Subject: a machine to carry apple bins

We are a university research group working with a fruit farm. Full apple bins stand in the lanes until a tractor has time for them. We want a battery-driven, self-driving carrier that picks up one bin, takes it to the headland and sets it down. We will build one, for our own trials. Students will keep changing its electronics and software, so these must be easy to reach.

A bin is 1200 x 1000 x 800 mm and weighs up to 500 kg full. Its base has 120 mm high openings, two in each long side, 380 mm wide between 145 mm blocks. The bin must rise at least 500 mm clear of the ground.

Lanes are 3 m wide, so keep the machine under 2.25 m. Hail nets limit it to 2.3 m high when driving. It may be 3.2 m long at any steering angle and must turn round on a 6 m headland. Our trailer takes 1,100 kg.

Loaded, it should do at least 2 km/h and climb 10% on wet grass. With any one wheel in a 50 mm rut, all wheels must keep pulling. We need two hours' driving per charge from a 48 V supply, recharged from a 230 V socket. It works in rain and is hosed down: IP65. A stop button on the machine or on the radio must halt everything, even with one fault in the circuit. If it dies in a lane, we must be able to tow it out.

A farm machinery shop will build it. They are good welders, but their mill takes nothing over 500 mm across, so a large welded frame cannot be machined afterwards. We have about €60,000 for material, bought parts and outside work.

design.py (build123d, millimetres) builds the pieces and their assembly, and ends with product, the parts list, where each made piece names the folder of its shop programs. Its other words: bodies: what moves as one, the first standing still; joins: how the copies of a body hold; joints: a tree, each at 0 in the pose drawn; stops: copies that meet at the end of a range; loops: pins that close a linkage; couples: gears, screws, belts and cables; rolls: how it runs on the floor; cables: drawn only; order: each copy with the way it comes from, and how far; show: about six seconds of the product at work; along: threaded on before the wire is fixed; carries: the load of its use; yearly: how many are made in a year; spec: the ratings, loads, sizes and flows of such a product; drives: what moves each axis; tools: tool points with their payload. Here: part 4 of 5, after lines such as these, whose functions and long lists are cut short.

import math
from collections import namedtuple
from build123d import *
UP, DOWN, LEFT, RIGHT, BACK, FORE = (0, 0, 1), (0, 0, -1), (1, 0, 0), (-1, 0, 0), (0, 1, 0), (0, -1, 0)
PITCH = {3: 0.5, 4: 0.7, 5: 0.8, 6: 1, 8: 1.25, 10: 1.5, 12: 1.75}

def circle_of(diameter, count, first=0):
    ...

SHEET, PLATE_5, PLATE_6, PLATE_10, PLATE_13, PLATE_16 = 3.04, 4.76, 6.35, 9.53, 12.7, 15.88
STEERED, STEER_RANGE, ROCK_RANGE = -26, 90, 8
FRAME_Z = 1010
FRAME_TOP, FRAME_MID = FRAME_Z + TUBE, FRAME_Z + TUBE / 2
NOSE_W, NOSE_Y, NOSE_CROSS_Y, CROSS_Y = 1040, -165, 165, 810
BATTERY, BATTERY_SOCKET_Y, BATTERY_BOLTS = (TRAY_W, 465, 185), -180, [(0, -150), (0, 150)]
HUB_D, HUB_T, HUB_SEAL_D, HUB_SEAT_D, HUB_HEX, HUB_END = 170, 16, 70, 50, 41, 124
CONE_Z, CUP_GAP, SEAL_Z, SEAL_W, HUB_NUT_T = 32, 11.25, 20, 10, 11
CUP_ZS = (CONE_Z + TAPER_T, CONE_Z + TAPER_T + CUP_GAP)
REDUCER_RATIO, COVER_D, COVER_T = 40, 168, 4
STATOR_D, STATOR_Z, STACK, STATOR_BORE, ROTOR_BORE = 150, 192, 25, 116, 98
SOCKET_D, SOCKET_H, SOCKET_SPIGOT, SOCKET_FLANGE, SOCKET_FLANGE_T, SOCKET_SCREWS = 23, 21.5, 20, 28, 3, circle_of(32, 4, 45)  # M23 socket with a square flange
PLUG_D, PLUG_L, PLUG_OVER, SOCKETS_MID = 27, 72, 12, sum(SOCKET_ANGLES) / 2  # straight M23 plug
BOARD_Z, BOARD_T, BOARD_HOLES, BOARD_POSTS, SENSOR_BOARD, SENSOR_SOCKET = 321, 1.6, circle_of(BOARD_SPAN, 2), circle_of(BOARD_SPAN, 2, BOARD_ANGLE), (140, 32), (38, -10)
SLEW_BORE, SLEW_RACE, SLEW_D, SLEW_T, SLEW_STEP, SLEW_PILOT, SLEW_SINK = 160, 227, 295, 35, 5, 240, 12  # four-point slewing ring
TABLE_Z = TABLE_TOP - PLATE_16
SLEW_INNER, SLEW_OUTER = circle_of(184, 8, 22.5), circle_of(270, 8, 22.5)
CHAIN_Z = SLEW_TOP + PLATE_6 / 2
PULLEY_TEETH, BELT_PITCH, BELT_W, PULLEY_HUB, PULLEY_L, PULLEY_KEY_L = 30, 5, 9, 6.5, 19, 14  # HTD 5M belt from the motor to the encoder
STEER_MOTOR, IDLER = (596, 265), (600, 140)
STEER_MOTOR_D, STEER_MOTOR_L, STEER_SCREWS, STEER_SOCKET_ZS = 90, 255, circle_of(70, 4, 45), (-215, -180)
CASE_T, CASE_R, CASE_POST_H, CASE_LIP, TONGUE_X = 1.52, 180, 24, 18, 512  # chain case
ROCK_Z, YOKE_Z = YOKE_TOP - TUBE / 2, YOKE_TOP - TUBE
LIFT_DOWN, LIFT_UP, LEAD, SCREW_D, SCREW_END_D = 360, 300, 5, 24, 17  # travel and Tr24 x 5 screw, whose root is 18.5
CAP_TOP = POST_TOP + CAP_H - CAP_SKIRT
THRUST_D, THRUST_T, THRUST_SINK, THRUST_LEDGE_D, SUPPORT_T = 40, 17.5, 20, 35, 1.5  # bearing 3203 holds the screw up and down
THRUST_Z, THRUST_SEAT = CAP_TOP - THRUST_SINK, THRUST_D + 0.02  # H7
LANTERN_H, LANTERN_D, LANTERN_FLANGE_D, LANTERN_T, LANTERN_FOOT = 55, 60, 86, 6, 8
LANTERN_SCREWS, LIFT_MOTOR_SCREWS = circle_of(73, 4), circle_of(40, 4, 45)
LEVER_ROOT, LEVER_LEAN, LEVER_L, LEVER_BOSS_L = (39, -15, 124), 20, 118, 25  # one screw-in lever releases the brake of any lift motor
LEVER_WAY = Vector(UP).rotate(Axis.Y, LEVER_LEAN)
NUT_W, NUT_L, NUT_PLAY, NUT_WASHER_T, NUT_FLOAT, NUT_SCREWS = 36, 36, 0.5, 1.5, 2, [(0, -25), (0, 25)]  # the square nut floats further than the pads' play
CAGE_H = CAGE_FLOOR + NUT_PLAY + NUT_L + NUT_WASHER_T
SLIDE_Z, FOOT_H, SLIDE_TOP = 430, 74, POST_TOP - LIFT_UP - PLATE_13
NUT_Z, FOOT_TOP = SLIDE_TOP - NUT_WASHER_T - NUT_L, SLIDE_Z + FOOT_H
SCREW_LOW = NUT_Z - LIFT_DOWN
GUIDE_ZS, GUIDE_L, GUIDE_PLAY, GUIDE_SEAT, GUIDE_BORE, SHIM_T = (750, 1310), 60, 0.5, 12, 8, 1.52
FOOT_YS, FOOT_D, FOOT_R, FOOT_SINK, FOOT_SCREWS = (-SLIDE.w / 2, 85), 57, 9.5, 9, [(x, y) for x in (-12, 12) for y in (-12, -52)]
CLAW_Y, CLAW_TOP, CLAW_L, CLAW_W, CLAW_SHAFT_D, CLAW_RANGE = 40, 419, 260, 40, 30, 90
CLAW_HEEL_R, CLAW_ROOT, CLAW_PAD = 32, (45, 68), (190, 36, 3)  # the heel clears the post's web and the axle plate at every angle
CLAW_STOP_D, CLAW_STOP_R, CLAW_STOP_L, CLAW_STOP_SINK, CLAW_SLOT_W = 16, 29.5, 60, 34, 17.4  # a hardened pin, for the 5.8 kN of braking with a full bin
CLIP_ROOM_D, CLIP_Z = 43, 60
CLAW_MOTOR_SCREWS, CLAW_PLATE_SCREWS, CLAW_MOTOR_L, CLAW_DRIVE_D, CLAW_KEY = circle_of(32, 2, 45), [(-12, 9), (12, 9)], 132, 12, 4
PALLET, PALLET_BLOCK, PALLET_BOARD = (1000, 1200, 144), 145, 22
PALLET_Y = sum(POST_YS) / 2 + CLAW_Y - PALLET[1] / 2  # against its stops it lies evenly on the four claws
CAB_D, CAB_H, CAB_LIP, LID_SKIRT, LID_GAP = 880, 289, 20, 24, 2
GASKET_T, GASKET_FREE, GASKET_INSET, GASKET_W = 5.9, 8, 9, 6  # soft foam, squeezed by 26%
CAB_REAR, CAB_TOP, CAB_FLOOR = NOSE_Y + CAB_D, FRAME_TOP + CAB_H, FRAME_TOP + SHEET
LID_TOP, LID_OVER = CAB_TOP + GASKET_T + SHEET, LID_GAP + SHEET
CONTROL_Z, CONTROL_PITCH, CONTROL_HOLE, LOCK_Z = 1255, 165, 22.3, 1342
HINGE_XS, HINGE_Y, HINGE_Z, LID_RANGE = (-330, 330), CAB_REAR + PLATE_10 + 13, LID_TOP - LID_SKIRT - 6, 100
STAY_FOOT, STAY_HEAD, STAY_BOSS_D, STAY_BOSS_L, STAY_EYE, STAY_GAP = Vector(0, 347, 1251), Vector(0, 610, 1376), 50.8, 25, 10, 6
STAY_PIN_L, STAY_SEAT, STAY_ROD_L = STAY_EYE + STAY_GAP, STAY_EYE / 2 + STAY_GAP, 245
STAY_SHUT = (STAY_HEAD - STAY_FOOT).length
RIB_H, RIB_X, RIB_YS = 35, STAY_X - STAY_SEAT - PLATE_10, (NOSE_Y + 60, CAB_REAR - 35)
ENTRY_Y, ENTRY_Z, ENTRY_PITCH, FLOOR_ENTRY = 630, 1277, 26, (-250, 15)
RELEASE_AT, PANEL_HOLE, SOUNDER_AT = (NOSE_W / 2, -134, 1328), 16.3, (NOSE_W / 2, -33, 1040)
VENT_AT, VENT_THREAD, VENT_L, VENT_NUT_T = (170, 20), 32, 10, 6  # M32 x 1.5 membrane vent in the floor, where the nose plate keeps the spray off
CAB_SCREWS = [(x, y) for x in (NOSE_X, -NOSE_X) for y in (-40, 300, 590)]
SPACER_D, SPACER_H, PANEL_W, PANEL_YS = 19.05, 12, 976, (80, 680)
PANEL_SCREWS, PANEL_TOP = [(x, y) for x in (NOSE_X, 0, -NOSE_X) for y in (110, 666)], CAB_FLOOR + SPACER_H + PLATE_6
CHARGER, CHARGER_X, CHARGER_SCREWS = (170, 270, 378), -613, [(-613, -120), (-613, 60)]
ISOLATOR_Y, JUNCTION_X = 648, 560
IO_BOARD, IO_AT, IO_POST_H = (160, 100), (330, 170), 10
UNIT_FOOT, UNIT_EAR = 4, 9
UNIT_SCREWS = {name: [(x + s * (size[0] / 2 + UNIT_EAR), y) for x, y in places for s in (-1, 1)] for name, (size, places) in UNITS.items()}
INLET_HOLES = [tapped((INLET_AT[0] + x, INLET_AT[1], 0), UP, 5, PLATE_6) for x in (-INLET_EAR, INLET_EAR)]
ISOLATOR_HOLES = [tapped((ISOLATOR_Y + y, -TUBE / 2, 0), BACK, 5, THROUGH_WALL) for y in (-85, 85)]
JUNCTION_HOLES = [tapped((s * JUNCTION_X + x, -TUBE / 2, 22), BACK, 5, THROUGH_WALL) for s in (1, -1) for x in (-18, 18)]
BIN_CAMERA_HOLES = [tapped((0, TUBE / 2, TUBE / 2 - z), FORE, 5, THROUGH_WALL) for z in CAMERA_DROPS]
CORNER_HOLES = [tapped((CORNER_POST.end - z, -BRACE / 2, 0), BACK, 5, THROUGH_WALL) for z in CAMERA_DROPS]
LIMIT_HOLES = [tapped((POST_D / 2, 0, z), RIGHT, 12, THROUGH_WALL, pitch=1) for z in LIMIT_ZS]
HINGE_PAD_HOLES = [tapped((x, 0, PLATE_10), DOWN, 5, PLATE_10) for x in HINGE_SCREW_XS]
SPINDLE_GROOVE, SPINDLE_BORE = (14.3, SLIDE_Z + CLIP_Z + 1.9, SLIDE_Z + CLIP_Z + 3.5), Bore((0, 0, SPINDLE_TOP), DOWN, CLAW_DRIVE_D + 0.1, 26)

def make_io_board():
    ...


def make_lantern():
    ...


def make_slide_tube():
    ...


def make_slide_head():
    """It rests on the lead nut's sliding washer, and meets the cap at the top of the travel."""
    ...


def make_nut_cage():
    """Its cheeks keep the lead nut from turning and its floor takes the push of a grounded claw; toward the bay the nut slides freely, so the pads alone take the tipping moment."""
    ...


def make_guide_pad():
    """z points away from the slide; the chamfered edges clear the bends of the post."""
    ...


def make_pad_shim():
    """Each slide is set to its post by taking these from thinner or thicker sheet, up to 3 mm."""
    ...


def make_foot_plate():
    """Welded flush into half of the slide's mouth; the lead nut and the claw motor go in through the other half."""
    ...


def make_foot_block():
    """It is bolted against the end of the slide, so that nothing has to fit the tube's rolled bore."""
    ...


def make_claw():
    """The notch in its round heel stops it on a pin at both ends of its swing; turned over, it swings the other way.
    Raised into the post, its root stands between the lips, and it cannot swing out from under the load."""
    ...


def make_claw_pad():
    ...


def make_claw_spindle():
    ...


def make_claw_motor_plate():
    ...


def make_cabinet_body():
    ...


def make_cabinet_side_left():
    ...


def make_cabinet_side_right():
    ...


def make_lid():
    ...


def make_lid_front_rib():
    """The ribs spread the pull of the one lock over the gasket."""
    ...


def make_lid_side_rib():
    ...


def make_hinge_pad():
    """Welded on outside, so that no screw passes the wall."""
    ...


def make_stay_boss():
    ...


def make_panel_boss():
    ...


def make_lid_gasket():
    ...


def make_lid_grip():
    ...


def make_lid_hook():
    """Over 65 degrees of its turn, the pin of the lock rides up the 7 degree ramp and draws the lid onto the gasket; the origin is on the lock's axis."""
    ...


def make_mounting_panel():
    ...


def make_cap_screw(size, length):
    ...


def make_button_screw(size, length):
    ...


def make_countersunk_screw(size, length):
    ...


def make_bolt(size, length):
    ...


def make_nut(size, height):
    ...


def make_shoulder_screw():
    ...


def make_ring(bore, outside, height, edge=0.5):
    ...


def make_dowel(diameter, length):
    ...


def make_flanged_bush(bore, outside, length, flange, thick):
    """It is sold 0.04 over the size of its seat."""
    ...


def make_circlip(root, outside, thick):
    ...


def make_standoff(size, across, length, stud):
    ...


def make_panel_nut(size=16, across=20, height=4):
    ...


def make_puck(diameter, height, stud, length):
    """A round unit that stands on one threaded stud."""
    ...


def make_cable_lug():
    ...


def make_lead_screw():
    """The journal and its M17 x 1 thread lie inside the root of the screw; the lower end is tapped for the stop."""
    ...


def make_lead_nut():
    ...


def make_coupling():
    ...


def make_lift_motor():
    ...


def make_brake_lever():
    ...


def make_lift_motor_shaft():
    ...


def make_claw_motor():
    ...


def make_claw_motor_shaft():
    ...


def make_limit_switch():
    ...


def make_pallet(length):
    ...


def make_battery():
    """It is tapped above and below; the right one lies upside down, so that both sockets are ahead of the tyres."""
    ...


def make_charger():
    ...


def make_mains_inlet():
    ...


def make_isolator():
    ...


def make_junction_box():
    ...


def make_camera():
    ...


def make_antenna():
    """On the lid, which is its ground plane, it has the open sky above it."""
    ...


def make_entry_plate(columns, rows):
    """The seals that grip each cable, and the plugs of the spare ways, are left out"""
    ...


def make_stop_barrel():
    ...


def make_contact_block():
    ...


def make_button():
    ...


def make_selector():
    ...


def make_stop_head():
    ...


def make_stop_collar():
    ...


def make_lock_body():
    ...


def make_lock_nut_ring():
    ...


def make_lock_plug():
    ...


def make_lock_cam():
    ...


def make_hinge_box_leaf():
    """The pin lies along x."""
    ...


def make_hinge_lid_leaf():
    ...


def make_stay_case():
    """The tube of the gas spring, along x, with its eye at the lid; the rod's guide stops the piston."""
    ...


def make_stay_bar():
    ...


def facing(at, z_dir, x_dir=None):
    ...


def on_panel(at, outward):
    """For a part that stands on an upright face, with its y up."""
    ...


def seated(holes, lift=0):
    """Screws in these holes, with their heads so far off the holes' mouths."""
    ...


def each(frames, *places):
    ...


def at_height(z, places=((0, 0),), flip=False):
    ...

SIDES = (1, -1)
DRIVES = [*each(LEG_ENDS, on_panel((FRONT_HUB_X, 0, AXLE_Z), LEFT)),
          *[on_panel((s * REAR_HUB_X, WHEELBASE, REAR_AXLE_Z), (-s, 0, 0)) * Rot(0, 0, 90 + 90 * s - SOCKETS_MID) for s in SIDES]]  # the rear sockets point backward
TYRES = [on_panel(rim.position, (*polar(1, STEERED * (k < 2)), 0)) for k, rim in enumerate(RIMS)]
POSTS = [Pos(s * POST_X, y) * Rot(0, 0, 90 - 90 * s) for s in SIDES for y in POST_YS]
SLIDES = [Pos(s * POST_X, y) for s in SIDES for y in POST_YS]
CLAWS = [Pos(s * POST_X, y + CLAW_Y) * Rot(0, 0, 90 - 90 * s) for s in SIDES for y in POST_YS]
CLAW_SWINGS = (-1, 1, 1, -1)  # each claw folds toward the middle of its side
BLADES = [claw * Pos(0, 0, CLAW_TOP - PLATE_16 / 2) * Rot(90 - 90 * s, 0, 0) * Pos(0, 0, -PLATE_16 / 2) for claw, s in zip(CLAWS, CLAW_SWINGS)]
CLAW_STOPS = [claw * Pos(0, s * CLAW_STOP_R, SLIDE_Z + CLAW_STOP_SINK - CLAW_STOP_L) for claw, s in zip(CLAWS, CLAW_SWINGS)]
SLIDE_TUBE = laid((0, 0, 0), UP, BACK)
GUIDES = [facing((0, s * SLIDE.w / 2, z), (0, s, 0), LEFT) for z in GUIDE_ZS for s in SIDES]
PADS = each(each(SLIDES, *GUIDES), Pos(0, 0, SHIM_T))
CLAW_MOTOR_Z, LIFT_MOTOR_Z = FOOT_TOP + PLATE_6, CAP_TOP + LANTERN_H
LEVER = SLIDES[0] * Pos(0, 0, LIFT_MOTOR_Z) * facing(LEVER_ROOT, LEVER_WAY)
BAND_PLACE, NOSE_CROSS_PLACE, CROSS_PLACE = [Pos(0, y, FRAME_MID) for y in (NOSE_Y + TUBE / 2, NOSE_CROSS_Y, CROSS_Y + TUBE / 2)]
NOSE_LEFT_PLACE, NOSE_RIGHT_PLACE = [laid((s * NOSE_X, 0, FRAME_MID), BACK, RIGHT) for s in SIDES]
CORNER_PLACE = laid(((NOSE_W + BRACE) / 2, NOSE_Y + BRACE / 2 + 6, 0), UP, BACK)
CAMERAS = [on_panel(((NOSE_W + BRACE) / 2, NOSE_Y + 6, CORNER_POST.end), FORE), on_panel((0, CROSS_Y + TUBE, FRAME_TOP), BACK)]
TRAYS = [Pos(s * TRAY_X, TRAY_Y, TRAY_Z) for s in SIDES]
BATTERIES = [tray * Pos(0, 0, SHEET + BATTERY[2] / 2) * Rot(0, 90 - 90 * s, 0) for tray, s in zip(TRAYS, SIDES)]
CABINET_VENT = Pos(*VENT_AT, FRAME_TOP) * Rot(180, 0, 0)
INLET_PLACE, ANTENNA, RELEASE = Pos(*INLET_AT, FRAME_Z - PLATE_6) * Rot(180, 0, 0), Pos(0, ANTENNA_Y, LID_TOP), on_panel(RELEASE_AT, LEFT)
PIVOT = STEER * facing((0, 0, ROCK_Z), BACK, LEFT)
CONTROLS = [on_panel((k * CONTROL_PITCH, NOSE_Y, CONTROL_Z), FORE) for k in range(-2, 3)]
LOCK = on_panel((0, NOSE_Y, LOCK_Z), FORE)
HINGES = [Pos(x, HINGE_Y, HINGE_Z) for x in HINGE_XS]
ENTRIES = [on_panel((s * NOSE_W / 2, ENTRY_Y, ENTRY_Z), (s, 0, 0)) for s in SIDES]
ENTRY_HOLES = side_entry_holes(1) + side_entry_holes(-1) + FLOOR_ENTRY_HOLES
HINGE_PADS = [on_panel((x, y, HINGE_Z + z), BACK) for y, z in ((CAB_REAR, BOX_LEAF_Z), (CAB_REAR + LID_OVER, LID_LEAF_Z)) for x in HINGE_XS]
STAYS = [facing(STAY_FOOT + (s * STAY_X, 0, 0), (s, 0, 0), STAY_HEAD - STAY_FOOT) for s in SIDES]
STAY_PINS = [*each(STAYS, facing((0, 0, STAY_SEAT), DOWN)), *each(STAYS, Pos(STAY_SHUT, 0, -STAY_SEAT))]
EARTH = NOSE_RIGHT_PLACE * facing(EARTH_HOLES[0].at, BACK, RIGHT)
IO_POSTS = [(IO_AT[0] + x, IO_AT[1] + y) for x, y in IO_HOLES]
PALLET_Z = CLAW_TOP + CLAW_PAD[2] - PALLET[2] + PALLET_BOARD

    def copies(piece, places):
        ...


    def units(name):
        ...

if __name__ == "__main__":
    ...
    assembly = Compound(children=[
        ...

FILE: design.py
        *copies(make_coupling(), each(SLIDES, Pos(0, 0, CAP_TOP + 12))),  # Coupling
        *copies(make_lantern(), each(SLIDES, Pos(0, 0, CAP_TOP))),  # Lantern
        *copies(make_cap_screw(5, 20), each(SLIDES, *at_height(CAP_TOP + LANTERN_FOOT, LANTERN_SCREWS))),  # Lantern screw
        *copies(make_lift_motor(), each(SLIDES, Pos(0, 0, LIFT_MOTOR_Z))),  # Lift motor
        *copies(make_lift_motor_shaft(), each(SLIDES, Pos(0, 0, LIFT_MOTOR_Z))),  # Lift motor shaft
        *copies(make_cap_screw(5, 12), each(SLIDES, *at_height(LIFT_MOTOR_Z - LANTERN_T, LIFT_MOTOR_SCREWS, flip=True))),  # Lift motor screw
        LEVER * make_brake_lever(),  # Brake lever-1
        *copies(make_lead_screw(), SLIDES),  # Lead screw
        *copies(make_lead_nut(), SLIDES),  # Lead nut
        *copies(make_ring(SCREW_D + 1, NUT_W - 1, NUT_WASHER_T, 0.05), each(SLIDES, Pos(0, 0, NUT_Z + NUT_L))),  # Nut washer
        *copies(make_nut_cage(), each(SLIDES, Pos(0, 0, SLIDE_TOP - CAGE_H))),  # Nut cage
        *copies(make_countersunk_screw(6, 25), each(SLIDES, *at_height(SLIDE_TOP + PLATE_13 - 0.28, NUT_SCREWS))),  # Lead nut screw
        *copies(make_ring(10.5, 30, 2.5, 0.05), each(SLIDES, *at_height(SCREW_LOW, flip=True))),  # Stop washer
        *copies(make_bolt(10, 20), each(SLIDES, *at_height(SCREW_LOW - 2.5, flip=True))),  # Stop bolt
        *copies(make_limit_switch(), each(POSTS, *seated(LIMIT_HOLES))),  # Limit switch
        *copies(make_slide_tube(), each(SLIDES, SLIDE_TUBE)),  # Slide tube
        *copies(make_slide_head(), each(SLIDES, Pos(0, 0, SLIDE_TOP))),  # Slide head
        *copies(make_foot_plate(), each(SLIDES, Pos(0, 0, FOOT_TOP))),  # Foot plate
        *copies(make_pad_shim(), each(SLIDES, *GUIDES)),  # Pad shim
        *copies(make_guide_pad(), PADS),  # Guide pad
        *copies(make_ring(5.3, GUIDE_BORE - 0.1, GUIDE_SEAT, 0.2), PADS),  # Pad sleeve
        *copies(make_ring(5.3, 10, 1, 0.05), each(PADS, Pos(0, 0, GUIDE_SEAT))),  # Pad washer
        *copies(make_cap_screw(5, 20), each(PADS, Pos(0, 0, GUIDE_SEAT + 1))),  # Pad screw
        *copies(make_foot_block(), each(SLIDES, Pos(0, 0, SLIDE_Z))),  # Foot block
        *copies(make_cap_screw(8, 80), each(SLIDES, *at_height(SLIDE_Z + FOOT_SINK, FOOT_SCREWS, flip=True))),  # Foot screw
        *copies(make_flanged_bush(CLAW_SHAFT_D, 34, 26, 42, 2), each(CLAWS, *at_height(SLIDE_Z, flip=True), *at_height(SLIDE_Z + CLIP_Z))),  # Claw bush
        *copies(make_dowel(CLAW_STOP_D, CLAW_STOP_L), CLAW_STOPS),  # Claw stop
        *copies(make_claw(), BLADES),  # Claw
        *copies(make_claw_pad(), each(CLAWS, Pos(CLAW_PAD[0] / 2 + 5 - CLAW_L, 0, CLAW_TOP))),  # Claw pad
        *copies(make_claw_spindle(), CLAWS),  # Claw spindle
        *copies(make_circlip(2 * SPINDLE_GROOVE[0], 38, 1.5), each(CLAWS, Pos(0, 0, SLIDE_Z + CLIP_Z + 2))),  # Claw circlip
        *copies(make_claw_motor_plate(), each(SLIDES, Pos(0, 0, FOOT_TOP))),  # Claw motor plate
        *copies(make_cap_screw(5, 16), each(SLIDES, *at_height(CLAW_MOTOR_Z, CLAW_PLATE_SCREWS))),  # Claw plate screw
        *copies(make_claw_motor(), each(CLAWS, Pos(0, 0, CLAW_MOTOR_Z))),  # Claw motor
        *copies(make_claw_motor_shaft(), each(CLAWS, Pos(0, 0, CLAW_MOTOR_Z))),  # Claw motor shaft
        *copies(make_cap_screw(4, 12), each(CLAWS, *at_height(FOOT_TOP, CLAW_MOTOR_SCREWS, flip=True))),  # Claw motor screw

        Pos(0, 0, 0) * make_cabinet_body(),  # Cabinet body-1
        Pos(0, 0, 0) * make_cabinet_side_left(),  # Cabinet side left-1
        Pos(0, 0, 0) * make_cabinet_side_right(),  # Cabinet side right-1
        *copies(make_ring(5, 10, 1, 0.05), at_height(CAB_FLOOR, CAB_SCREWS)),  # Sealing washer
        *copies(make_cap_screw(5, 10), at_height(CAB_FLOOR + 1, CAB_SCREWS)),  # Cabinet screw
        *copies(make_panel_boss(), at_height(CAB_FLOOR, PANEL_SCREWS)),  # Panel boss
        Pos(0, 0, CAB_FLOOR + SPACER_H) * make_mounting_panel(),  # Mounting panel-1
        *copies(make_cap_screw(6, 16), at_height(PANEL_TOP, PANEL_SCREWS)),  # Panel screw
        *units("Drive controller"),  # Drive controller
        *units("Lift controller"),  # Lift controller
        *units("Converter"),  # Converter
        *units("Fuse block"),  # Fuse block
        *units("Contactor"),  # Contactor
        *units("Safety relay"),  # Safety relay
        *units("Brake relay"),  # Brake relay
        *units("Precharge relay"),  # Precharge relay
        *units("Terminal block"),  # Terminal block
        *units("Computer"),  # Computer
        *units("Radio unit"),  # Radio unit
        *units("Satellite receiver"),  # Satellite receiver
        *copies(make_cap_screw(5, 10), at_height(PANEL_TOP + UNIT_FOOT, [p for places in UNIT_SCREWS.values() for p in places])),  # Unit screw
        *copies(make_standoff(3, 5.5, IO_POST_H, 6), at_height(PANEL_TOP, IO_POSTS)),  # IO post
        Pos(*IO_AT, PANEL_TOP + IO_POST_H) * make_io_board(),  # IO board-1
        *copies(make_cap_screw(3, 6), at_height(PANEL_TOP + IO_POST_H + BOARD_T, IO_POSTS)),  # IO screw
        *copies(make_entry_plate(4, 4), ENTRIES),  # Side entry
        Pos(*FLOOR_ENTRY, CAB_FLOOR) * make_entry_plate(2, 2),  # Floor entry-1
        *copies(make_button_screw(5, 20), seated(ENTRY_HOLES, 12)),  # Entry screw
        *copies(make_nut(5, 4.7), each(seated(ENTRY_HOLES, -SHEET), Rot(180, 0, 0))),  # Entry nut

        RELEASE * make_puck(20, 8, 16, 12),  # Release socket-1
        RELEASE * make_panel_nut(),  # Release nut-1
        CABINET_VENT * make_puck(42, 14, VENT_THREAD, VENT_L),  # Cabinet vent-1
        CABINET_VENT * make_panel_nut(VENT_THREAD, 41, VENT_NUT_T),  # Vent nut-1
        *copies(make_selector(), CONTROLS[::4]),  # Selector
        *copies(make_contact_block(), CONTROLS[::4]),  # Selector contacts
        *copies(make_button(), CONTROLS[1::2]),  # Button
        *copies(make_contact_block(), CONTROLS[1::2]),  # Button contacts
        CONTROLS[2] * make_stop_barrel(),  # Stop barrel-1
        CONTROLS[2] * make_stop_head(),  # Stop head-1
        CONTROLS[2] * make_stop_collar(),  # Stop collar-1
        CONTROLS[2] * make_contact_block(),  # Stop contacts-1
        LOCK * make_lock_body(),  # Lock body-1
        LOCK * make_lock_nut_ring(),  # Lock nut-1
        LOCK * make_lock_plug(),  # Lock plug-1
        LOCK * make_lock_cam(),  # Lock cam-1
        Pos(0, 0, 0) * make_lid(),  # Lid-1
        Pos(0, NOSE_Y + CAB_D / 2, CAB_TOP + GASKET_T - GASKET_FREE) * make_lid_gasket(),  # Lid gasket-1
        Pos(0, NOSE_Y - LID_OVER, LID_TOP - LID_SKIRT) * make_lid_grip(),  # Lid grip-1
        LOCK * Pos(0, 0, -29) * make_lid_hook(),  # Lid hook-1
        on_panel((0, RIB_YS[0], LID_TOP - SHEET), BACK) * make_lid_front_rib(),  # Lid front rib-1
        *copies(make_lid_side_rib(), [on_panel((x, 0, LID_TOP - SHEET), LEFT) for x in (RIB_X, -RIB_X - PLATE_10)]),  # Lid side rib
        *copies(make_stay_boss(), each(STAYS, facing((0, 0, STAY_SEAT + STAY_BOSS_L), DOWN))),  # Stay boss
        *copies(make_stay_case(), STAYS),  # Stay case
        *copies(make_stay_bar(), STAYS),  # Stay bar
        *copies(make_ring(6.2, 12, STAY_GAP, 0.2), STAY_PINS),  # Stay spacer
        *copies(make_shoulder_screw(), STAY_PINS),  # Stay screw
        *copies(make_hinge_pad(), HINGE_PADS),  # Hinge pad
        *copies(make_hinge_box_leaf(), HINGES),  # Hinge box leaf
        *copies(make_hinge_lid_leaf(), HINGES),  # Hinge lid leaf
        *copies(make_button_screw(5, 12), each(HINGE_PADS, *seated(HINGE_PAD_HOLES, 4))),  # Hinge screw
        *copies(make_battery(), BATTERIES),  # Battery
        *copies(make_bolt(8, 16), each(TRAYS, *at_height(0, BATTERY_BOLTS, flip=True))),  # Battery bolt
        Pos(CHARGER_X, NOSE_Y, FRAME_Z) * make_charger(),  # Charger-1
        *copies(make_bolt(8, 20), at_height(FRAME_Z - PLATE_6, CHARGER_SCREWS, flip=True)),  # Charger bolt
        INLET_PLACE * make_mains_inlet(),  # Mains inlet-1
        EARTH * make_cable_lug(),  # Earth lug-1
        EARTH * Pos(0, 0, 1) * make_cap_screw(5, 6),  # Earth screw-1
        ANTENNA * make_antenna(),  # Antenna-1
        ANTENNA * make_panel_nut(),  # Antenna nut-1
        on_panel(SOUNDER_AT, LEFT) * make_puck(50, 25, 6, 8),  # Sounder-1
        on_panel((NOSE_W / 2, ISOLATOR_Y, FRAME_MID), LEFT) * make_isolator(),  # Isolator-1
        *copies(make_cap_screw(5, 10), each([NOSE_LEFT_PLACE], *seated(ISOLATOR_HOLES, 4))),  # Isolator screw
        *copies(make_junction_box(), [on_panel((s * JUNCTION_X, CROSS_Y, FRAME_MID + 22), FORE) for s in SIDES]),  # Junction box
        *copies(make_camera(), CAMERAS),  # Camera
        *copies(make_cap_screw(5, 8), [*each([CROSS_PLACE], *seated(JUNCTION_HOLES, 3)), *each([CORNER_PLACE], *seated(CORNER_HOLES, 3)), *each([CROSS_PLACE], *seated(BIN_CAMERA_HOLES, 3)), *each([Pos(0, 0, FRAME_Z - PLATE_6)], *seated(INLET_HOLES, 3))]),  # Bracket screw
        Pos(0, PALLET_Y, PALLET_Z) * make_pallet(PALLET[1]),  # Pallet-1
        Pos(0, PALLET_Y + 400, PALLET_Z + PALLET[2]) * make_pallet(PALLET[1] - 400),  # Short pallet-1
    ])


# The pieces
PAINT, STEEL, MILD, BRIGHT, SHEET_ALU = "#62635f paint", "structural steel S355", "mild steel S235", "aluminium 6061-T6", "aluminium 5052-H32"
MADE = {
    (STEEL, PAINT): ["Front band", "Nose side left", "Nose side right", "Nose cross", "Cross beam", "Side beam", "Top rail", "Sill", "Strut", "Knee", "Upper brace", "Lower brace", "Brace foot", "Corner post",
                     "Buffer lug", "Bay guide", "Claw guide", "Steering motor plate",
                     "Nose plate", "Nose gusset", "Ring boss", "Axle plate", "Front drum", "Rear drum", "Drive ring", "Charger shelf", "Steering shelf", "Steering bed", "Tension lug", "Pillar",
                     "Turntable", "Stop peg", "Pivot web", "Pivot tube", "Yoke front beam", "Yoke rear beam", "Yoke end", "Rock stop", "Front sleeve", "Rear sleeve", "Keeper plate", "Yoke pad", "Leg plate", "Leg", "Hub housing"],
    (MILD, PAINT): ["Post", "Battery tray", "Pack guard", "Chain guard", "Sprocket guard", "Chain case front", "Chain case rear"],
    (STEEL, "zinc steel"): ["Steering sprocket", "Bearing retainer", "Slide tube", "Slide head", "Nut cage", "Foot plate", "Claw", "Claw spindle", "Claw motor plate"],
    ("stainless steel 304", "steel"): ["Pad shim"],
    ("alloy steel 42CrMo4", "phosphated steel"): ["Hub shaft", "Rotor shaft", "Idler shaft", "Rock pin"],
    (BRIGHT, "#8a8c88 paint"): ["Motor housing", "End shield", "Brake cover", "Cover lid"],
    (BRIGHT, "aluminium"): ["Rotor hub", "Post cap", "Foot block"],
    (BRIGHT, "#202226 anodised aluminium"): ["Lantern", "Encoder stand", "Idler housing"],
    (SHEET_ALU, "#cfcec6 paint"): ["Cabinet body", "Cabinet side left", "Cabinet side right", "Lid", "Lid grip", "Lid hook", "Lid front rib", "Lid side rib", "Hinge pad"],
    (BRIGHT, "#cfcec6 paint"): ["Stay boss", "Panel boss"],
    (SHEET_ALU, "aluminium"): ["Mounting panel"],
    ("acetal (POM)", "black plastic"): ["Guide pad", "Cable liner"],
    ("rubber EPDM", "black rubber"): ["Claw pad"],
    ("foam", "black foam"): ["Lid gasket"],
    ("FR4", "green"): ["Encoder board", "IO board"],
}
# Screws are class 8.8 or better and set with medium thread locker; those in the cabinet are stainless
STANDARD = {
    "Slewing screw": "ISO4762 M10x45", "Sprocket screw": "ISO7380 M10x20", "Turntable bolt": "ISO4017 M10x30", "Pillar bolt": "ISO4017 M10x25", "Steering motor screw": "ISO7380 M8x20",
    "Idler screw": "ISO7380 M6x20", "Sprocket set screw": "ISO4026 M6x16", "Stand screw": "ISO4762 M5x16", "Encoder set screw": "ISO4026 M5x10", "Keeper bolt": "ISO4017 M5x12",
    "Leg bolt": "ISO4017 M12x25", "Wheel bolt": "ISO4017 M12x20", "Drive screw": "ISO4762 M12x30", "Tie screw": "ISO4762 M8x160", "Brake screw": "ISO4762 M5x60", "Board screw": "ISO7380 M4x8",
    "Cover screw": "ISO7380 M4x10", "Cap screw": "ISO4762 M5x12", "Lantern screw": "ISO4762 M5x20", "Lift motor screw": "ISO4762 M5x12", "Lead nut screw": "ISO10642 M6x25", "Pad screw": "ISO4762 M5x20",
    "Foot screw": "ISO4762 M8x80", "Stop bolt": "ISO4017 M10x20", "Claw plate screw": "ISO4762 M5x16", "Claw motor screw": "ISO4762 M4x12", "Cabinet screw": "ISO4762 M5x10",
    "Panel screw": "ISO4762 M6x16", "Unit screw": "ISO4762 M5x10", "IO screw": "ISO4762 M3x6", "Entry screw": "ISO7380 M5x20", "Hinge screw": "ISO7380 M5x12", "Battery bolt": "ISO4017 M8x16",
    "Charger bolt": "ISO4017 M8x20", "Isolator screw": "ISO4762 M5x10", "Bracket screw": "ISO4762 M5x8", "Encoder magnet": "MAGNET 6x3",
    "Tension bolt": "ISO4017 M10x40", "Tension nut": "ISO4035 M10", "Guard screw": "ISO7380 M4x10", "Pad washer": "ISO7089 M5", "Entry nut": "ISO4032 M5", "Earth screw": "ISO4762 M5x6",
    "Case screw": "ISO7380 M5x8", "Clamp bolt": "ISO4017 M10x20", "Clamp washer": "ISO7089 M10", "Pulley set screw": "ISO4026 M4x8", "Ball bearing inner": "BEARING 6005", "Ball bearing outer": "BEARING 6005",
    "Socket screw": "ISO4762 M3x8", "Plug screw": "ISO4762 M3x8", "Cover lid screw": "ISO10642 M3x10",
}


def threads(size, z0, z1, places=((0, 0),), male=False, pitch=None):
    return [{"male": male, "d": size, "pitch": pitch or PITCH[size], "from": [x, y, z0], "to": [x, y, z1]} for x, y in places]


def part(name, material, finish, grams, tapped_holes=(), **words):
    return {"bought": name, "material": material, "finish": finish, "grams": grams, **({"threads": list(tapped_holes)} if tapped_holes else {}), **words}


WHEEL_29, WHEEL_31 = "wheel: tubeless lug tyre 29 x 12.50-15, 900 kg, on steel rim 10 x 15", "wheel: tubeless lug tyre 31 x 13.50-15, 1100 kg, on steel rim 12 x 15"
SLEWING = "sealed four-point slewing ring bearing 160 x 295 x 40, with centring diameters, static 170 kN"
STEERING_MOTOR = "brushless planetary gear motor 90 mm, 48 V, 400 W, 180:1, 120 N m, 17 rpm, with brake and encoder, IP65, with shaft seal"
ENCODER = "absolute multiturn rotary encoder 58 mm, 10 mm shaft, CANopen, 24 V, IP65, with shaft seal and mounting bell"
TAPER = "taper roller bearing 30210, 50 x 90 x 21.75"
REDUCER = "two-stage planetary reducer set 40:1, 210 mm, 450 N m, peak 900 N m, greased for life, with a seat for the input seal"
MOTOR = "frameless torque motor 150 x 25, bore 98, 9 N m, Hall sensors"
BRAKE = "spring-applied holding brake 12 N m, 24 V, bore 19, 103 x 49.8, flange"
THRUST = "sealed double-row angular contact ball bearing 3203-2RS, 17 x 40 x 17.5, 14 kN, static 8.8 kN"
LIFT_MOTOR = "brushless planetary gear motor 62 mm, 48 V, 200 W, 15:1, 8 N m, 220 rpm, with 24 V holding brake and encoder, IP66, with shaft seal and flange seal"
LEAD_SCREW = "trapezoidal lead screw Tr24 x 5 with square bronze nut 36 x 36 x 36, one end turned to 17 and 12, the other tapped M10"
CLAW_MOTOR = "planetary gear motor 42 mm, 24 V, 1.2 A, 30 rpm, 5 N m, keyed 12 mm shaft with absolute SSI encoder on it, 5 V, RS-422, IP67, with shaft seal and moulded lead"
SELECTOR, BUTTON = "panel selector switch 22 mm, 2 positions, long handle, 1 NO, front IP65", "lit panel push button 22 mm, green, momentary, 1 NO, lamp 24 V, front IP65"
STOP = "emergency stop button 22 mm, 40 mm head, twist release, 2 NC, front IP65, with yellow collar"
LID_LOCK, HINGE = "quarter-turn cabinet lock 22 mm with square escutcheon, 56 mm wing and pin cam, IP65", "enclosure hinge 60 mm, stainless"
STAY = "gas spring with eyes 8/18, stroke 200, length 485, 250 N, damped"
PUCK, RELEASE_SOCKET = "low puck antenna for radio, mobile and satellite, IP67, with stud and nut", "panel socket M12 for 24 V, 12 A, IP67, with cap and nut"
MEMBRANE_VENT = "membrane vent M32 x 1.5, 16 l/min at 12 mbar, IP67, with seal and nut"
STUD_THREAD, NUT_THREAD = threads(16, 0, -12, male=True, pitch=1.5), threads(16, -SHEET - 4, -SHEET, pitch=1.5)
BARREL_THREAD, CONTACT_THREAD = threads(22, -16, -1, male=True, pitch=1.5), threads(22, -17, -SHEET, pitch=1.5)
SOCKET_THREAD, PLUG_THREAD = threads(SOCKET_D, SOCKET_H, SOCKET_H - PLUG_OVER - 2, male=True, pitch=1), threads(SOCKET_D, 0, PLUG_OVER, pitch=1)
LEVER_THREAD = {"male": False, "d": 6, "pitch": 1, "from": list(LEVER_ROOT), "to": [round(v, 3) for v in Vector(LEVER_ROOT) - LEVER_WAY * 10]}
BOUGHT = {
    "Beam plug": part("ribbed tube plug 88.9 x 44.45", "LDPE", "black plastic", 22),
    "Strut plug": part("ribbed tube plug 76.2 x 76.2", "LDPE", "black plastic", 30),
    "Slewing inner ring": part(SLEWING, "bearing steel", "steel", 5400),
    "Slewing outer ring": part(SLEWING, "bearing steel", "steel", 7000, threads(10, -SLEW_STEP - SLEW_T, -SLEW_STEP, SLEW_OUTER)),
    "Pivot bush": part("flanged plain bush 35 x 39 x 26, flange 47, self-lubricating bronze", "phosphor bronze", "bronze", 60),
    "Steering motor": part(STEERING_MOTOR, "steel and aluminium", "#1d1e20 paint", 7400, threads(8, 0, -16, STEER_SCREWS)),
    "Steering motor shaft": part(STEERING_MOTOR, "steel C45", "steel", 330),
    "Idler key": part("parallel key DIN 6885 A 8 x 7 x 14", "steel C45", "steel", 6),
    "Encoder pulley": part("timing pulley HTD 5M, 30 teeth, 9 mm belt, bore 25, keyway", "aluminium 6061", "aluminium", 55, [{"male": False, "d": 4, "pitch": 0.7, "from": [21, 0, PULLEY_HUB / 2], "to": [12.5, 0, PULLEY_HUB / 2]}]),
    "Encoder belt": part("timing belt round-tooth 5 mm, 9 wide, endless, 400 long, 80 teeth", "rubber", "black rubber", 12, flexible=True),
    "Idler circlip": part("external circlip DIN 471 for shaft 25, 1.2 thick", "spring steel", "blackened spring steel", 2, flexible=True),
    "Small sprocket": part("sprocket 08B-1, 19 teeth, bore 25, keyway 8", "steel C45", "steel", 596, [{"male": False, "d": 6, "pitch": 1, "from": [30, 0, 14], "to": [12.5, 0, 14]}]),
    "Chain": part("roller chain 08B-1, simplex, 154 pitches", "steel", "grey steel", 1390),
    "Case post": part("male-female hexagon standoff M5 x 24 + 8, stainless", "stainless steel 304", "steel", 10, threads(5, -8, 0, male=True) + threads(5, CASE_POST_H, CASE_POST_H - 12.5)),
    "Encoder coupling": part("spacer shaft coupling with clamp hubs, bores 10, 194 long", "aluminium", "aluminium", 140),
    "Encoder bell": part(ENCODER, "aluminium", "aluminium", 230),
    "Steering encoder": part(ENCODER, "aluminium", "#2a2a2c paint", 290),
    "Steering encoder shaft": part(ENCODER, "stainless steel", "steel", 20),
    "Yoke grommet": part("rubber grommet for a 30 mm hole, 30 x 24, 4.8 mm panel", "rubber", "black rubber", 4),
    "Bin buffer": part("rubber buffer 40 x 40 on a steel plate with one stud M8", "rubber NR", "black rubber", 85, threads(8, 0, -12, male=True)),
    "Front tyre": part(WHEEL_29, "rubber NR", "#232426 rubber", 19500),
    "Front rim": part(WHEEL_29, "steel", "#b4b7ba paint", 13500),
    "Rear tyre": part(WHEEL_31, "rubber NR", "#232426 rubber", 24000),
    "Rear rim": part(WHEEL_31, "steel", "#b4b7ba paint", 15000),
    "Hub seal": part("rotary shaft seal 70 x 90 x 10, type AS with dust lip, nbr", "rubber", "black rubber", 52),
    "Hub bearing cup": part(TAPER, "bearing steel 100Cr6", "ground steel", 178),
    "Hub bearing cone": part(TAPER, "bearing steel 100Cr6", "ground steel", 362),
    "Hub nut": part("self-locking bearing lock nut KM10, M50 x 1.5", "steel", "steel", 140, threads(HUB_SEAT_D, 0, HUB_NUT_T, pitch=1.5)),
    "Reducer ring": part(REDUCER, "steel", "#62635f paint", 8300),
    "Reducer carrier": part(REDUCER, "steel", "steel", 3700),
    "Reducer sun": part(REDUCER, "steel", "steel", 280),
    "Reducer seal": part("rotary shaft seal 32 x 47 x 7, type A, nbr", "rubber", "black rubber", 12),
    "Stator": part(MOTOR, "laminated silicon steel", "steel", 877),
    "Windings": part(MOTOR, "copper, potted", "copper", 710),
    "Motor leads": part(MOTOR, "glass-epoxy board", "green", 7),
    "Rotor": part(MOTOR, "steel ring with neodymium magnets", "nickel", 603),
    "Rotor key": part("parallel key DIN 6885 A 6 x 6 x 20", "steel C45", "steel", 5),
    "Rotor hub key": part("parallel key DIN 6885 A 8 x 7 x 20", "steel C45", "steel", 8),
    "Wave washer": part("wave spring washer for bearing 6204, 46.6 x 39.2 x 0.6, 90 N", "spring steel", "bright steel", 2.3, flexible=True),
    "Brake": part(BRAKE, "mild steel S235", "zinc steel", 1787),
    "Brake disc": part(BRAKE, "steel hub, aluminium disc with linings", "black linings", 144),
    "Board post": part("male-female hexagon standoff M4 x 55 + 8, brass", "brass", "brass", 19, threads(4, -8, 0, male=True) + threads(4, 55, 45)),
    "Cover O-ring": part("O-ring 153 x 2, NBR", "rubber NBR", "black rubber", 2),
    "Case O-ring": part("O-ring 164 x 2, NBR", "rubber NBR", "black rubber", 2),
    "Shield O-ring": part("O-ring 143 x 2, NBR", "rubber NBR", "black rubber", 2),
    "Lid O-ring": part("O-ring 143 x 2, NBR", "rubber NBR", "black rubber", 2),
    "Power socket": part("panel socket M23, 4 x 30 A, peak 60 A, and 4 contacts, square flange 28 with seal, with leads, IP67", "zinc", "black plastic", 45, SOCKET_THREAD),
    "Signal socket": part("panel socket M23, 17 contacts, screened, square flange 28 with seal, with leads, IP67", "zinc", "black plastic", 40, SOCKET_THREAD),
    "Power plug": part("straight cable plug M23, 4 x 30 A, peak 60 A, and 4 contacts, IP67", "zinc", "black plastic", 120, PLUG_THREAD),
    "Signal plug": part("straight cable plug M23, 17 contacts, screened, IP67", "zinc", "black plastic", 110, PLUG_THREAD),
    "Phase plug": part("keyed latching plug pair, 3 x 30 A, peak 60 A, with mounting foot", "pa66", "orange plastic", 14),
    "Brake plug": part("keyed latching plug pair, 2 x 5 A, with mounting foot", "pa66", "black plastic", 3),
    "Hall plug": part("keyed latching plug pair, 5 x 1 A, with mounting foot", "pa66", "grey plastic", 4),
    "Breather": part("membrane vent M12 x 1.5, IP67", "pa6", "black plastic", 3, threads(12, 0, -6, male=True, pitch=1.5)),
    "Gland": part("cable gland M16 x 1.5, cable 4 to 10 mm, nylon, with bend protector and sealing washer, IP68", "pa6", "black plastic", 15, threads(16, 0, -8, male=True, pitch=1.5)),
    "Support ring": part("hardened support ring DIN 988 S 17 x 24 x 1.5", "spring steel", "bright steel", 2.6),
    "Screw bearing inner": part(THRUST, "bearing steel 100Cr6", "ground steel", 26),
    "Screw bearing outer": part(THRUST, "bearing steel 100Cr6", "ground steel", 70),
    "Lantern O-ring": part("O-ring 58 x 2, NBR", "rubber NBR", "black rubber", 0.7),
    "Screw nut": part("self-locking bearing lock nut KM3, M17 x 1", "steel", "steel", 17, threads(SCREW_END_D, 0, 7, pitch=1)),
    "Coupling": part("plug-in jaw coupling 28 x 34, D bores 12, 12 N m", "aluminium", "aluminium", 48),
    "Lift motor": part(LIFT_MOTOR, "steel and aluminium", "#2b2f3a paint", 2800, [*threads(5, 0, 10, LIFT_MOTOR_SCREWS), LEVER_THREAD]),
    "Brake lever": part("screw-in hand lever M6, 118 long, with plastic grip", "steel and pa6", "black plastic", 55, threads(6, 0, -8, male=True)),
    "Lift motor shaft": part(LIFT_MOTOR, "steel C45", "steel", 35),
    "Lead screw": part(LEAD_SCREW, "stainless steel 304", "steel", 2200, threads(SCREW_END_D, CAP_TOP + 12, THRUST_Z + THRUST_T - 2, male=True, pitch=1) + threads(10, SCREW_LOW, SCREW_LOW + 22)),
    "Lead nut": part(LEAD_SCREW, "phosphor bronze", "bronze", 290),
    "Nut washer": part("plain thrust washer 25 x 35 x 1.5, steel faced with PTFE", "steel", "grey steel", 5),
    "Stop washer": part("large or penny washer ISO7093 M10, 30 x 2.5, zinc steel", "steel", "zinc steel", 12),
    "Limit switch": part("inductive proximity sensor M12 x 1, for steel only, 6 mm, 24 V, IP67, with lock nut", "brass", "nickel", 30, threads(12, 0, -PLATE_5 - 1.5, male=True, pitch=1)),
    "Pad sleeve": part("compression limiter for M5, 5.3 x 7.9 x 12", "steel", "zinc steel", 3),
    "Claw bush": part("flanged plain bush 30 x 34 x 26, flange 42, plastic", "filled pa6 with solid lubricant", "dark grey plastic", 9),
    "Claw stop": part("hardened dowel pin 16 m6 x 60, stainless, ISO 8734 C1", "stainless steel 420, hardened", "ground steel", 94),
    "Claw circlip": part("external circlip DIN 471 for shaft 30, 1.5 thick, stainless", "stainless spring steel", "bright steel", 3, flexible=True),
    "Claw motor": part(CLAW_MOTOR, "steel and zinc", "grey zinc steel", 760, threads(4, 0, 8, circle_of(32, 4, 45))),
    "Claw motor shaft": part(CLAW_MOTOR, "steel C45", "steel", 35),
    "Sealing washer": part("self-centring bonded seal M5, 10 x 1, nitrile", "steel and rubber NBR", "zinc steel", 0.3),
    "Drive controller": part("brushless servo controller 48 V, 25 A, peak 60 A, CANopen, 24 V logic supply, brake signal, safe torque off", "aluminium", "black anodised aluminium", 750),
    "Lift controller": part("brushless servo controller 48 V, 8 A, peak 20 A, CANopen, 24 V logic and sensor supply, limit inputs, brake signal, safe torque off", "aluminium", "black anodised aluminium", 320),
    "Converter": part("DC-DC converter 48 V to 24 V, 20 A", "aluminium", "aluminium", 850),
    "Fuse block": part("fused distribution block 58 V, 150 A main fuse, 9 switched and 3 unswitched ways", "pa66", "grey plastic", 620),
    "Contactor": part("DC contactor 48 V, 150 A, coil 24 V", "pa66", "black plastic", 430),
    "Safety relay": part("two-channel safety relay 24 V, seven contacts of 8 A, manual reset", "pa66", "yellow plastic", 380),
    "Brake relay": part("relay module 24 V, 9 outputs of 2 A, with decoupling diodes for a second supply", "pa66", "green plastic", 240),
    "Precharge relay": part("precharge relay 48 V, 10 A, with resistor and timer for the contactors, coil 24 V", "pa66", "black plastic", 150),
    "Terminal block": part("fused terminal block 24 V, 20 A, 8 ways", "pa66", "grey plastic", 160),
    "Computer": part("fanless vehicle computer 24 V, 40 W, CAN, Ethernet and digital outputs", "aluminium", "dark grey paint", 1700),
    "Radio unit": part("radio remote receiver with safe stop and mobile modem, Ethernet, 24 V", "ABS", "orange plastic", 350),
    "Satellite receiver": part("RTK satellite receiver 24 V", "aluminium", "blue paint", 400),
    "IO post": part("male-female hexagon standoff M3 x 10 + 6, brass", "brass", "brass", 2, threads(3, -6, 0, male=True) + threads(3, IO_POST_H, 2.5)),
    "Side entry": part("cable entry plate, 16 ways, with gasket and strain relief, IP65, unused ways plugged", "pa6", "black plastic", 190),
    "Floor entry": part("cable entry plate, 4 ways, with gasket and strain relief, IP65", "pa6", "black plastic", 75),
    "Selector": part(SELECTOR, "pa6", "light grey plastic", 19, BARREL_THREAD),
    "Selector contacts": part(SELECTOR, "pa6", "grey plastic", 23, CONTACT_THREAD),
    "Button": part(BUTTON, "pc", "#5f9a86 plastic", 15, BARREL_THREAD),
    "Button contacts": part(BUTTON, "pa66", "grey plastic", 33, CONTACT_THREAD),
    "Stop barrel": part(STOP, "pa6", "black plastic", 14, BARREL_THREAD),
    "Stop head": part(STOP, "pa6", "red plastic", 14),
    "Stop collar": part(STOP, "pa6", "yellow plastic", 4),
    "Stop contacts": part(STOP, "pa6", "grey plastic", 32, CONTACT_THREAD),
    "Lock body": part(LID_LOCK, "zinc", "#55544f paint", 140, threads(22, -15, 0, male=True, pitch=1.5)),
    "Lock nut": part(LID_LOCK, "zinc steel", "zinc steel", 10, threads(22, -SHEET - 5, -SHEET, pitch=1.5)),
    "Lock plug": part(LID_LOCK, "zinc", "#55544f paint", 40),
    "Lock cam": part(LID_LOCK, "zinc steel", "zinc steel", 25),
    "Hinge box leaf": part(HINGE, "stainless steel 304", "steel", 110),
    "Hinge lid leaf": part(HINGE, "stainless steel 304", "steel", 50),
    "Stay case": part(STAY, "mild steel S235", "black paint", 170),
    "Stay bar": part(STAY, "steel C45", "chrome", 110),
    "Stay spacer": part("spacer sleeve 6.2 x 12 x 6, nylon", "pa6", "black plastic", 0.6),
    "Stay screw": part("shoulder screw 6 x 16, M5, ISO 7379, 12.9", "alloy steel 12.9", "blackened steel", 7.2, threads(5, -2.4, -9.5, male=True)),
    "Earth lug": part("ring cable lug M5, 2.5 mm2", "copper", "tin", 2),
    "Antenna": part(PUCK, "ASA", "black plastic", 160, STUD_THREAD),
    "Antenna nut": part(PUCK, "brass", "nickel", 5, NUT_THREAD),
    "Release socket": part(RELEASE_SOCKET, "brass", "black plastic", 24, STUD_THREAD),
    "Release nut": part(RELEASE_SOCKET, "brass", "nickel", 5, NUT_THREAD),
    "Cabinet vent": part(MEMBRANE_VENT, "pa6", "black plastic", 16, threads(VENT_THREAD, 0, -VENT_L, male=True, pitch=1.5)),
    "Vent nut": part(MEMBRANE_VENT, "pa6", "black plastic", 5, threads(VENT_THREAD, -SHEET - VENT_NUT_T, -SHEET, pitch=1.5)),
    "Sounder": part("reversing sounder 24 V, 0.2 A, 50 mm, IP67, with stud M6", "pa66", "black plastic", 70, threads(6, 0, -8, male=True)),
    "Battery": part("lithium-ion battery pack 48 V, 40 Ah, 100 A, with protection board, thermistor and fuse, IP65", "aluminium", "#26282b paint", 14000,
                    [hole for s in SIDES for hole in threads(8, s * BATTERY[2] / 2, s * (BATTERY[2] / 2 - 16), BATTERY_BOLTS)]),
    "Charger": part("on-board battery charger 230 V to 48 V, 30 A, isolated output, fused and earthed input, drive-away interlock contact, IP65", "aluminium", "#3a3b3e paint", 9000, threads(8, 0, 16, [(0, y - NOSE_Y) for _, y in CHARGER_SCREWS])),
    "Mains inlet": part("enclosed mains inlet 230 V, 16 A, earthed, with flap, IP67", "pc", "#202226 plastic", 320),
    "Isolator": part("enclosed two-pole battery isolator switch 48 V, 250 A, IP65", "pc", "#202226 plastic", 900),
    "Junction box": part("sensor junction box, 4 x M12, two trunk cables, IP67", "pc", "light grey plastic", 260),
    "Camera": part("Ethernet camera with bracket, 24 V, IP67", "aluminium", "#202226 paint", 170),
    "Pallet": part("wooden nine-block pallet 1200 x 1000", "pine", "#7a5440 wood", 26000, prop=True),
    "Short pallet": part("wooden nine-block pallet 800 x 1000", "pine", "#7a5440 wood", 19000, prop=True),
}
PIECES = {
    **{name: {"folder": name.lower().replace(" ", "_"), "material": material, "finish": finish} for (material, finish), names in MADE.items() for name in names},
    **{name: {"bought": size} for name, size in STANDARD.items()},
    **BOUGHT,
}


def some(names, k=0, count=1):
    """The k-th set of so many copies of each piece named."""
    return [f"{name}-{k * count + j + 1}" for name in names.split(", ") for j in range(count)]


def way(frame, local=UP):
    return [round(v, 5) for v in (frame * Pos(*local)).position - frame.position]


def spot(frame, local):
    return [round(v, 3) for v in (frame * Pos(*local)).position]


WHEELS = ["front left", "front right", "rear left", "rear right"]
LIFTS = ["left front", "left rear", "right front", "right rear"]


def tyre_and_rim(k):
    return some("Front tyre, Front rim", k) if k < 2 else some("Rear tyre, Rear rim", k - 2)


def drive_case(k):
    return [*some("Hub housing, Hub seal, Reducer ring, Reducer seal, Motor housing, Stator, Windings, Motor leads, Wave washer, End shield, Shield O-ring, Brake, Encoder board", k),
            *some("Phase plug, Brake plug, Hall plug, Cover O-ring, Brake cover, Signal socket, Power socket, Breather, Cover lid, Lid O-ring, Signal plug, Power plug", k),
            *some("Hub bearing cup, Ball bearing outer, Case O-ring, Board post, Board screw", k, 2), *some("Brake screw, Plug screw, Cover screw", k, 3), *some("Tie screw, Cover lid screw", k, 6),
            *some("Drive screw, Socket screw", k, 8)]


BODIES = {
    "frame": [],
    "turntable": [*some("Slewing outer ring, Steering sprocket, Turntable, Stop peg, Cable liner, Pivot tube"), *some("Pivot web, Pivot bush", 0, 2), *some("Sprocket screw, Turntable bolt", 0, 8)],
    "yoke": [*some("Yoke front beam, Yoke rear beam, Front sleeve, Rear sleeve, Rock pin, Keeper plate"), *some("Yoke end, Keeper bolt, Rock stop, Yoke pad, Leg plate, Front drum, Drive ring", 0, 2),
             *some("Leg, Yoke grommet", 0, 4), *some("Leg bolt", 0, 8), *drive_case(0), *drive_case(1)],
    "steering pinion": [*some("Steering motor shaft, Small sprocket, Sprocket set screw"), *some("Encoder pulley, Pulley set screw", 1)],
    "steering idler": [*some("Idler shaft, Idler key, Idler circlip, Encoder pulley, Pulley set screw, Encoder coupling, Steering encoder shaft"), *some("Ball bearing inner", 4, 2)],
    "lid": [*some("Lid, Lid gasket, Lid grip, Lid hook, Lid front rib, Antenna, Antenna nut"), *some("Lid side rib, Hinge lid leaf", 0, 2), *some("Hinge pad, Stay spacer, Stay screw", 1, 2), *some("Hinge screw", 1, 4)],
    "lock": some("Lock plug, Lock cam"),
    "load": some("Pallet, Short pallet"),
}
JOINTS = [
    {"name": "steering", "type": "hinge", "on": "frame", "moves": "turntable", "at": [0, 0, TABLE_Z], "axis": UP, "range": [-STEER_RANGE - STEERED, STEER_RANGE - STEERED]},
    {"name": "rocking", "type": "hinge", "on": "turntable", "moves": "yoke", "at": [0, 0, ROCK_Z], "axis": way(PIVOT), "range": [-ROCK_RANGE, ROCK_RANGE], "holds_by": "load"},
    {"name": "steering pinion", "type": "hinge", "on": "frame", "moves": "steering pinion", "at": [*STEER_MOTOR, CHAIN_Z], "axis": UP},
    {"name": "steering idler", "type": "hinge", "on": "frame", "moves": "steering idler", "at": [*IDLER, CHAIN_Z], "axis": UP},
    {"name": "lock", "type": "hinge", "on": "frame", "moves": "lock", "at": [0, NOSE_Y, LOCK_Z], "axis": BACK, "range": [0, 90], "holds_by": ["Lock plug-1", "Lock body-1"]},
    {"name": "lid", "type": "hinge", "on": "frame", "moves": "lid", "at": [0, HINGE_Y, HINGE_Z], "axis": RIGHT, "range": [0, LID_RANGE], "after": {"lock": 90}, "holds_by": some("Stay case, Stay bar")},
]
COUPLES = [
    {"follows": "steering pinion", "drive": "steering", "between": ["Small sprocket-1", "Steering sprocket-1"], "belt": "Chain-1"},
    {"follows": "steering idler", "drive": "steering pinion", "between": some("Encoder pulley", 0, 2), "belt": "Encoder belt-1"},
]
# 120 N m x 80 / 19 x 0.95 at 17 rpm
DRIVEN = [{"joint": "steering", "by": ["Steering motor-1", "Steering motor shaft-1"], "rated": 480, "peak": 720, "speed": 24, "brake": True}]
STOPS = [{"joint": "lid", "at": LID_RANGE, "between": some("Stay bar, Stay case")}, *[{"joint": "rocking", "at": s * ROCK_RANGE, "between": ["Rock stop-1", "Turntable-1"]} for s in SIDES]]
LOOPS = []
for k, side in enumerate(("left", "right")):
    case, bar = f"{side} stay", f"{side} stay bar"
    BODIES[case], BODIES[bar] = some("Stay case", k), some("Stay bar", k)
    JOINTS += [{"name": bar, "type": "hinge", "on": "frame", "moves": bar, "at": spot(STAYS[k], (0, 0, 0)), "axis": LEFT},
               {"name": case, "type": "slide", "on": bar, "moves": case, "at": spot(STAYS[k], (STAY_SHUT / 2, 0, 0)), "axis": way(STAYS[k], LEFT)}]
    LOOPS.append({"between": [case, "lid"], "at": spot(STAYS[k], (STAY_SHUT, 0, 0)), "axis": LEFT})
for k, name in enumerate(WHEELS):
    wheel, rotor, base = f"{name} wheel", f"{name} rotor", "yoke" if k < 2 else "frame"
    BODIES[wheel] = [*tyre_and_rim(k), *some("Hub shaft, Hub nut, Reducer carrier", k), *some("Hub bearing cone", k, 2), *some("Wheel bolt", k, 5)]
    BODIES[rotor] = [*some("Rotor, Rotor hub, Rotor hub key, Rotor shaft, Reducer sun, Brake disc, Encoder magnet", k), *some("Rotor key, Ball bearing inner", k, 2)]
    JOINTS += [{"name": body, "type": "hinge", "on": base, "moves": body, "at": spot(DRIVES[k], (0, 0, z)), "axis": way(TYRES[k])} for body, z in ((wheel, CUP_ZS[0]), (rotor, STATOR_Z))]
    COUPLES.append({"follows": rotor, "drive": wheel, "ratio": REDUCER_RATIO, "between": some("Reducer sun, Reducer carrier", k), "unit": True})
    # 9 N m at 17 A (peak 22.5 at 42 A) x 40 x 0.94; 780 rpm / 40 is 2.7 km/h
    DRIVEN.append({"joint": wheel, "by": some("Stator, Rotor", k), "rated": 338, "peak": 845, "speed": 117, "brake": True})
for k, name in enumerate(LIFTS):
    lift, screw, claw = f"{name} lift", f"{name} screw", f"{name} claw"
    BODIES[lift] = [*some("Slide tube, Slide head, Foot plate, Lead nut, Nut washer, Nut cage, Foot block, Claw stop, Claw motor plate, Claw motor", k), *some("Lead nut screw, Claw bush, Claw plate screw, Claw motor screw", k, 2),
                    *some("Pad shim, Guide pad, Pad sleeve, Pad washer, Pad screw, Foot screw", k, 4)]
    BODIES[screw] = some("Lead screw, Stop washer, Stop bolt, Support ring, Screw bearing inner, Screw nut, Coupling, Lift motor shaft", k)
    BODIES[claw] = some("Claw, Claw pad, Claw spindle, Claw circlip, Claw motor shaft", k)
    JOINTS += [{"name": lift, "type": "slide", "on": "frame", "moves": lift, "at": spot(SLIDES[k], (0, 0, sum(GUIDE_ZS) / 2)), "axis": UP, "range": [-LIFT_DOWN, LIFT_UP]},
               {"name": screw, "type": "hinge", "on": "frame", "moves": screw, "at": spot(SLIDES[k], (0, 0, CAP_TOP)), "axis": UP},
               {"name": claw, "type": "hinge", "on": lift, "moves": claw, "at": spot(CLAWS[k], (0, 0, SLIDE_Z)), "axis": [0, 0, CLAW_SWINGS[k]], "range": [0, CLAW_RANGE], "after": {lift: -LIFT_DOWN}}]
    COUPLES.append({"follows": screw, "drive": lift, "ratio": -360 / LEAD, "between": some("Lead screw, Lead nut", k), "unit": True})
    STOPS += [{"joint": lift, "at": -LIFT_DOWN, "between": some("Lead nut, Stop washer", k)}, {"joint": lift, "at": LIFT_UP, "between": some("Slide head, Post cap", k)},
              *[{"joint": claw, "at": angle, "between": some("Claw, Claw stop", k)} for angle in (0, CLAW_RANGE)]]
    # 8 N m x 2 pi x 0.33 / 5 mm at 220 rpm; the thread locks itself at rest, and the brake holds it on rough ground
    DRIVEN += [{"joint": lift, "by": some("Lift motor, Lift motor shaft", k), "rated": 3300, "peak": 5000, "speed": 18, "brake": True},
               {"joint": claw, "by": some("Claw motor, Claw motor shaft", k), "rated": 5, "peak": 8, "speed": 180}]  # the bridge limits it to 1.9 A
JOINTS.append({"name": "load", "type": "slide", "on": "left front lift", "moves": "load", "at": [0, PALLET_Y + PALLET[1] / 2, CLAW_TOP + CLAW_PAD[2]], "axis": UP, "range": [0, 1600], "loose": True})


def joined(kind, *pairs):
    return [[a, b, kind] for a, others in pairs for b in others]


# Steel is MAG welded; the aluminium cabinet and lid are TIG welded, with their corner reliefs filled
JOINS = [
    *joined("weld", ("Front band-1", some("Nose side left, Nose side right, Nose plate, Nose gusset")), ("Nose side left-1", some("Nose cross, Cross beam, Corner post, Chain guard, Steering shelf")),
            ("Nose side right-1", some("Nose cross, Cross beam, Charger shelf")), ("Nose plate-1", some("Nose cross, Nose side left, Nose gusset")), ("Steering bed-1", [*some("Pillar", 0, 4), "Tension lug-1"]),
            ("Turntable-1", ["Stop peg-1", *some("Pivot web", 0, 2)]), ("Pivot tube-1", some("Pivot web", 0, 2)), ("Yoke front beam-1", ["Front sleeve-1", "Rock stop-1", *some("Yoke end", 0, 2)]),
            ("Yoke rear beam-1", ["Rear sleeve-1", "Rock stop-2", *some("Yoke end", 0, 2)]), ("Cabinet side left-1", ["Stay boss-1"]), ("Cabinet side right-1", ["Stay boss-2"]),
            ("Cabinet body-1", [*some("Cabinet side left, Cabinet side right"), *some("Hinge pad", 0, 2), *some("Panel boss", 0, 6)]), ("Lid front rib-1", some("Lid side rib", 0, 2)),
            ("Lid-1", [*some("Lid grip, Lid hook, Lid front rib"), *some("Lid side rib", 0, 2), *some("Hinge pad", 1, 2)])),
    *joined("glue", ("Lid-1", ["Lid gasket-1"]), ("Nose plate-1", ["Ring boss-1"])),
    *joined("press", ("Turntable-1", ["Cable liner-1"]), ("Pivot tube-1", some("Pivot bush", 0, 2)), ("Idler housing-1", some("Ball bearing outer", 4, 2)), ("Idler shaft-1", some("Ball bearing inner", 4, 2))),
    *joined("clamp", ("Encoder coupling-1", some("Idler shaft, Steering encoder shaft"))),
    *joined("rests", ("Short pallet-1", ["Pallet-1"])),
]

for k in range(2):
    posts = some("Post", k, 2)
    JOINS += joined("weld", ("Cross beam-1", some("Side beam, Knee, Lower brace", k)), (f"Side beam-{k + 1}", [*posts, f"Strut-{k + 1}"]), (f"Top rail-{k + 1}", posts),
                    (f"Sill-{k + 1}", [*posts, *some("Strut, Battery tray", k)]), (f"Upper brace-{k + 1}", [f"Knee-{k + 1}", posts[0]]), (f"Brace foot-{k + 1}", [f"Lower brace-{k + 1}", posts[0]]),
                    (f"Lower brace-{k + 1}", some("Buffer lug", k)), (posts[1], some("Bay guide, Claw guide", k)), (f"Battery tray-{k + 1}", some("Pack guard", k)),
                    (f"Axle plate-{k + 1}", [posts[1], f"Rear drum-{k + 1}"]), (f"Rear drum-{k + 1}", [f"Drive ring-{k + 3}"]),
                    (f"Front drum-{k + 1}", [f"Drive ring-{k + 1}", *some("Leg", k, 2)]), (f"Leg plate-{k + 1}", some("Leg", k, 2)), (f"Yoke pad-{k + 1}", [f"Yoke end-{k + 1}", "Yoke front beam-1", "Yoke rear beam-1"]))
    JOINS += joined("press", (f"Side beam-{k + 1}", some("Beam plug", k, 2)), (f"Strut-{k + 1}", some("Strut plug", k)))
for k in range(4):
    n = k + 1
    JOINS += joined("press", (f"Hub housing-{n}", [f"Hub seal-{n}", *some("Hub bearing cup", k, 2)]), (f"Rotor shaft-{n}", [f"Rotor hub-{n}", *some("Ball bearing inner", k, 2)]),
                    (f"Motor housing-{n}", [f"Ball bearing outer-{2 * n - 1}"]), (f"Foot block-{n}", [*some("Claw bush", k, 2), f"Claw stop-{n}"]),
                    (f"Hub shaft-{n}", some("Hub bearing cone", k, 2)), (f"Reducer ring-{n}", some("Reducer seal", k)))
    JOINS += joined("glue", (f"Motor housing-{n}", some("Stator", k)), (f"Rotor hub-{n}", some("Rotor", k)), (f"Rotor shaft-{n}", some("Encoder magnet", k)), (f"Claw-{n}", some("Claw pad", k)))
    JOINS += joined("weld", (f"Slide tube-{n}", some("Slide head, Foot plate", k)), (f"Claw-{n}", some("Claw spindle", k)))


# Order of assembly
def put(names, come=None, travel=100):
    names = [names] if isinstance(names, str) else names
    return {"put": names, "from": list(come), "travel": travel} if come else {"put": names}


def group(name, steps, come, travel):
    return [{"group": name, "steps": steps}, put("@" + name, come, travel)]


def screwed(names, places, travel=40):
    """Each comes along its own axis."""
    return [put(name, way(place), travel) for name, place in zip(names, places)]


def side_frame_steps(k):
    out, inside = (SIDES[k], 0, 0), (-SIDES[k], 0, 0)
    return [put(some("Side beam", k), out), put(some("Post", k, 2), inside), put(some("Top rail, Sill", k), inside), put(some("Strut", k), inside), put(some("Brace foot", k), FORE),
            put(some("Lower brace", k), inside), put(some("Buffer lug", k), inside), put(some("Bay guide", k), BACK), put(some("Claw guide", k), inside), put(some("Knee", k), UP), put(some("Upper brace", k), inside),
            put(some("Axle plate", k), out), put(some("Rear drum", k), out), put(some("Drive ring", k + 2), out), put(some("Battery tray", k), DOWN), put(some("Pack guard", k), out)]
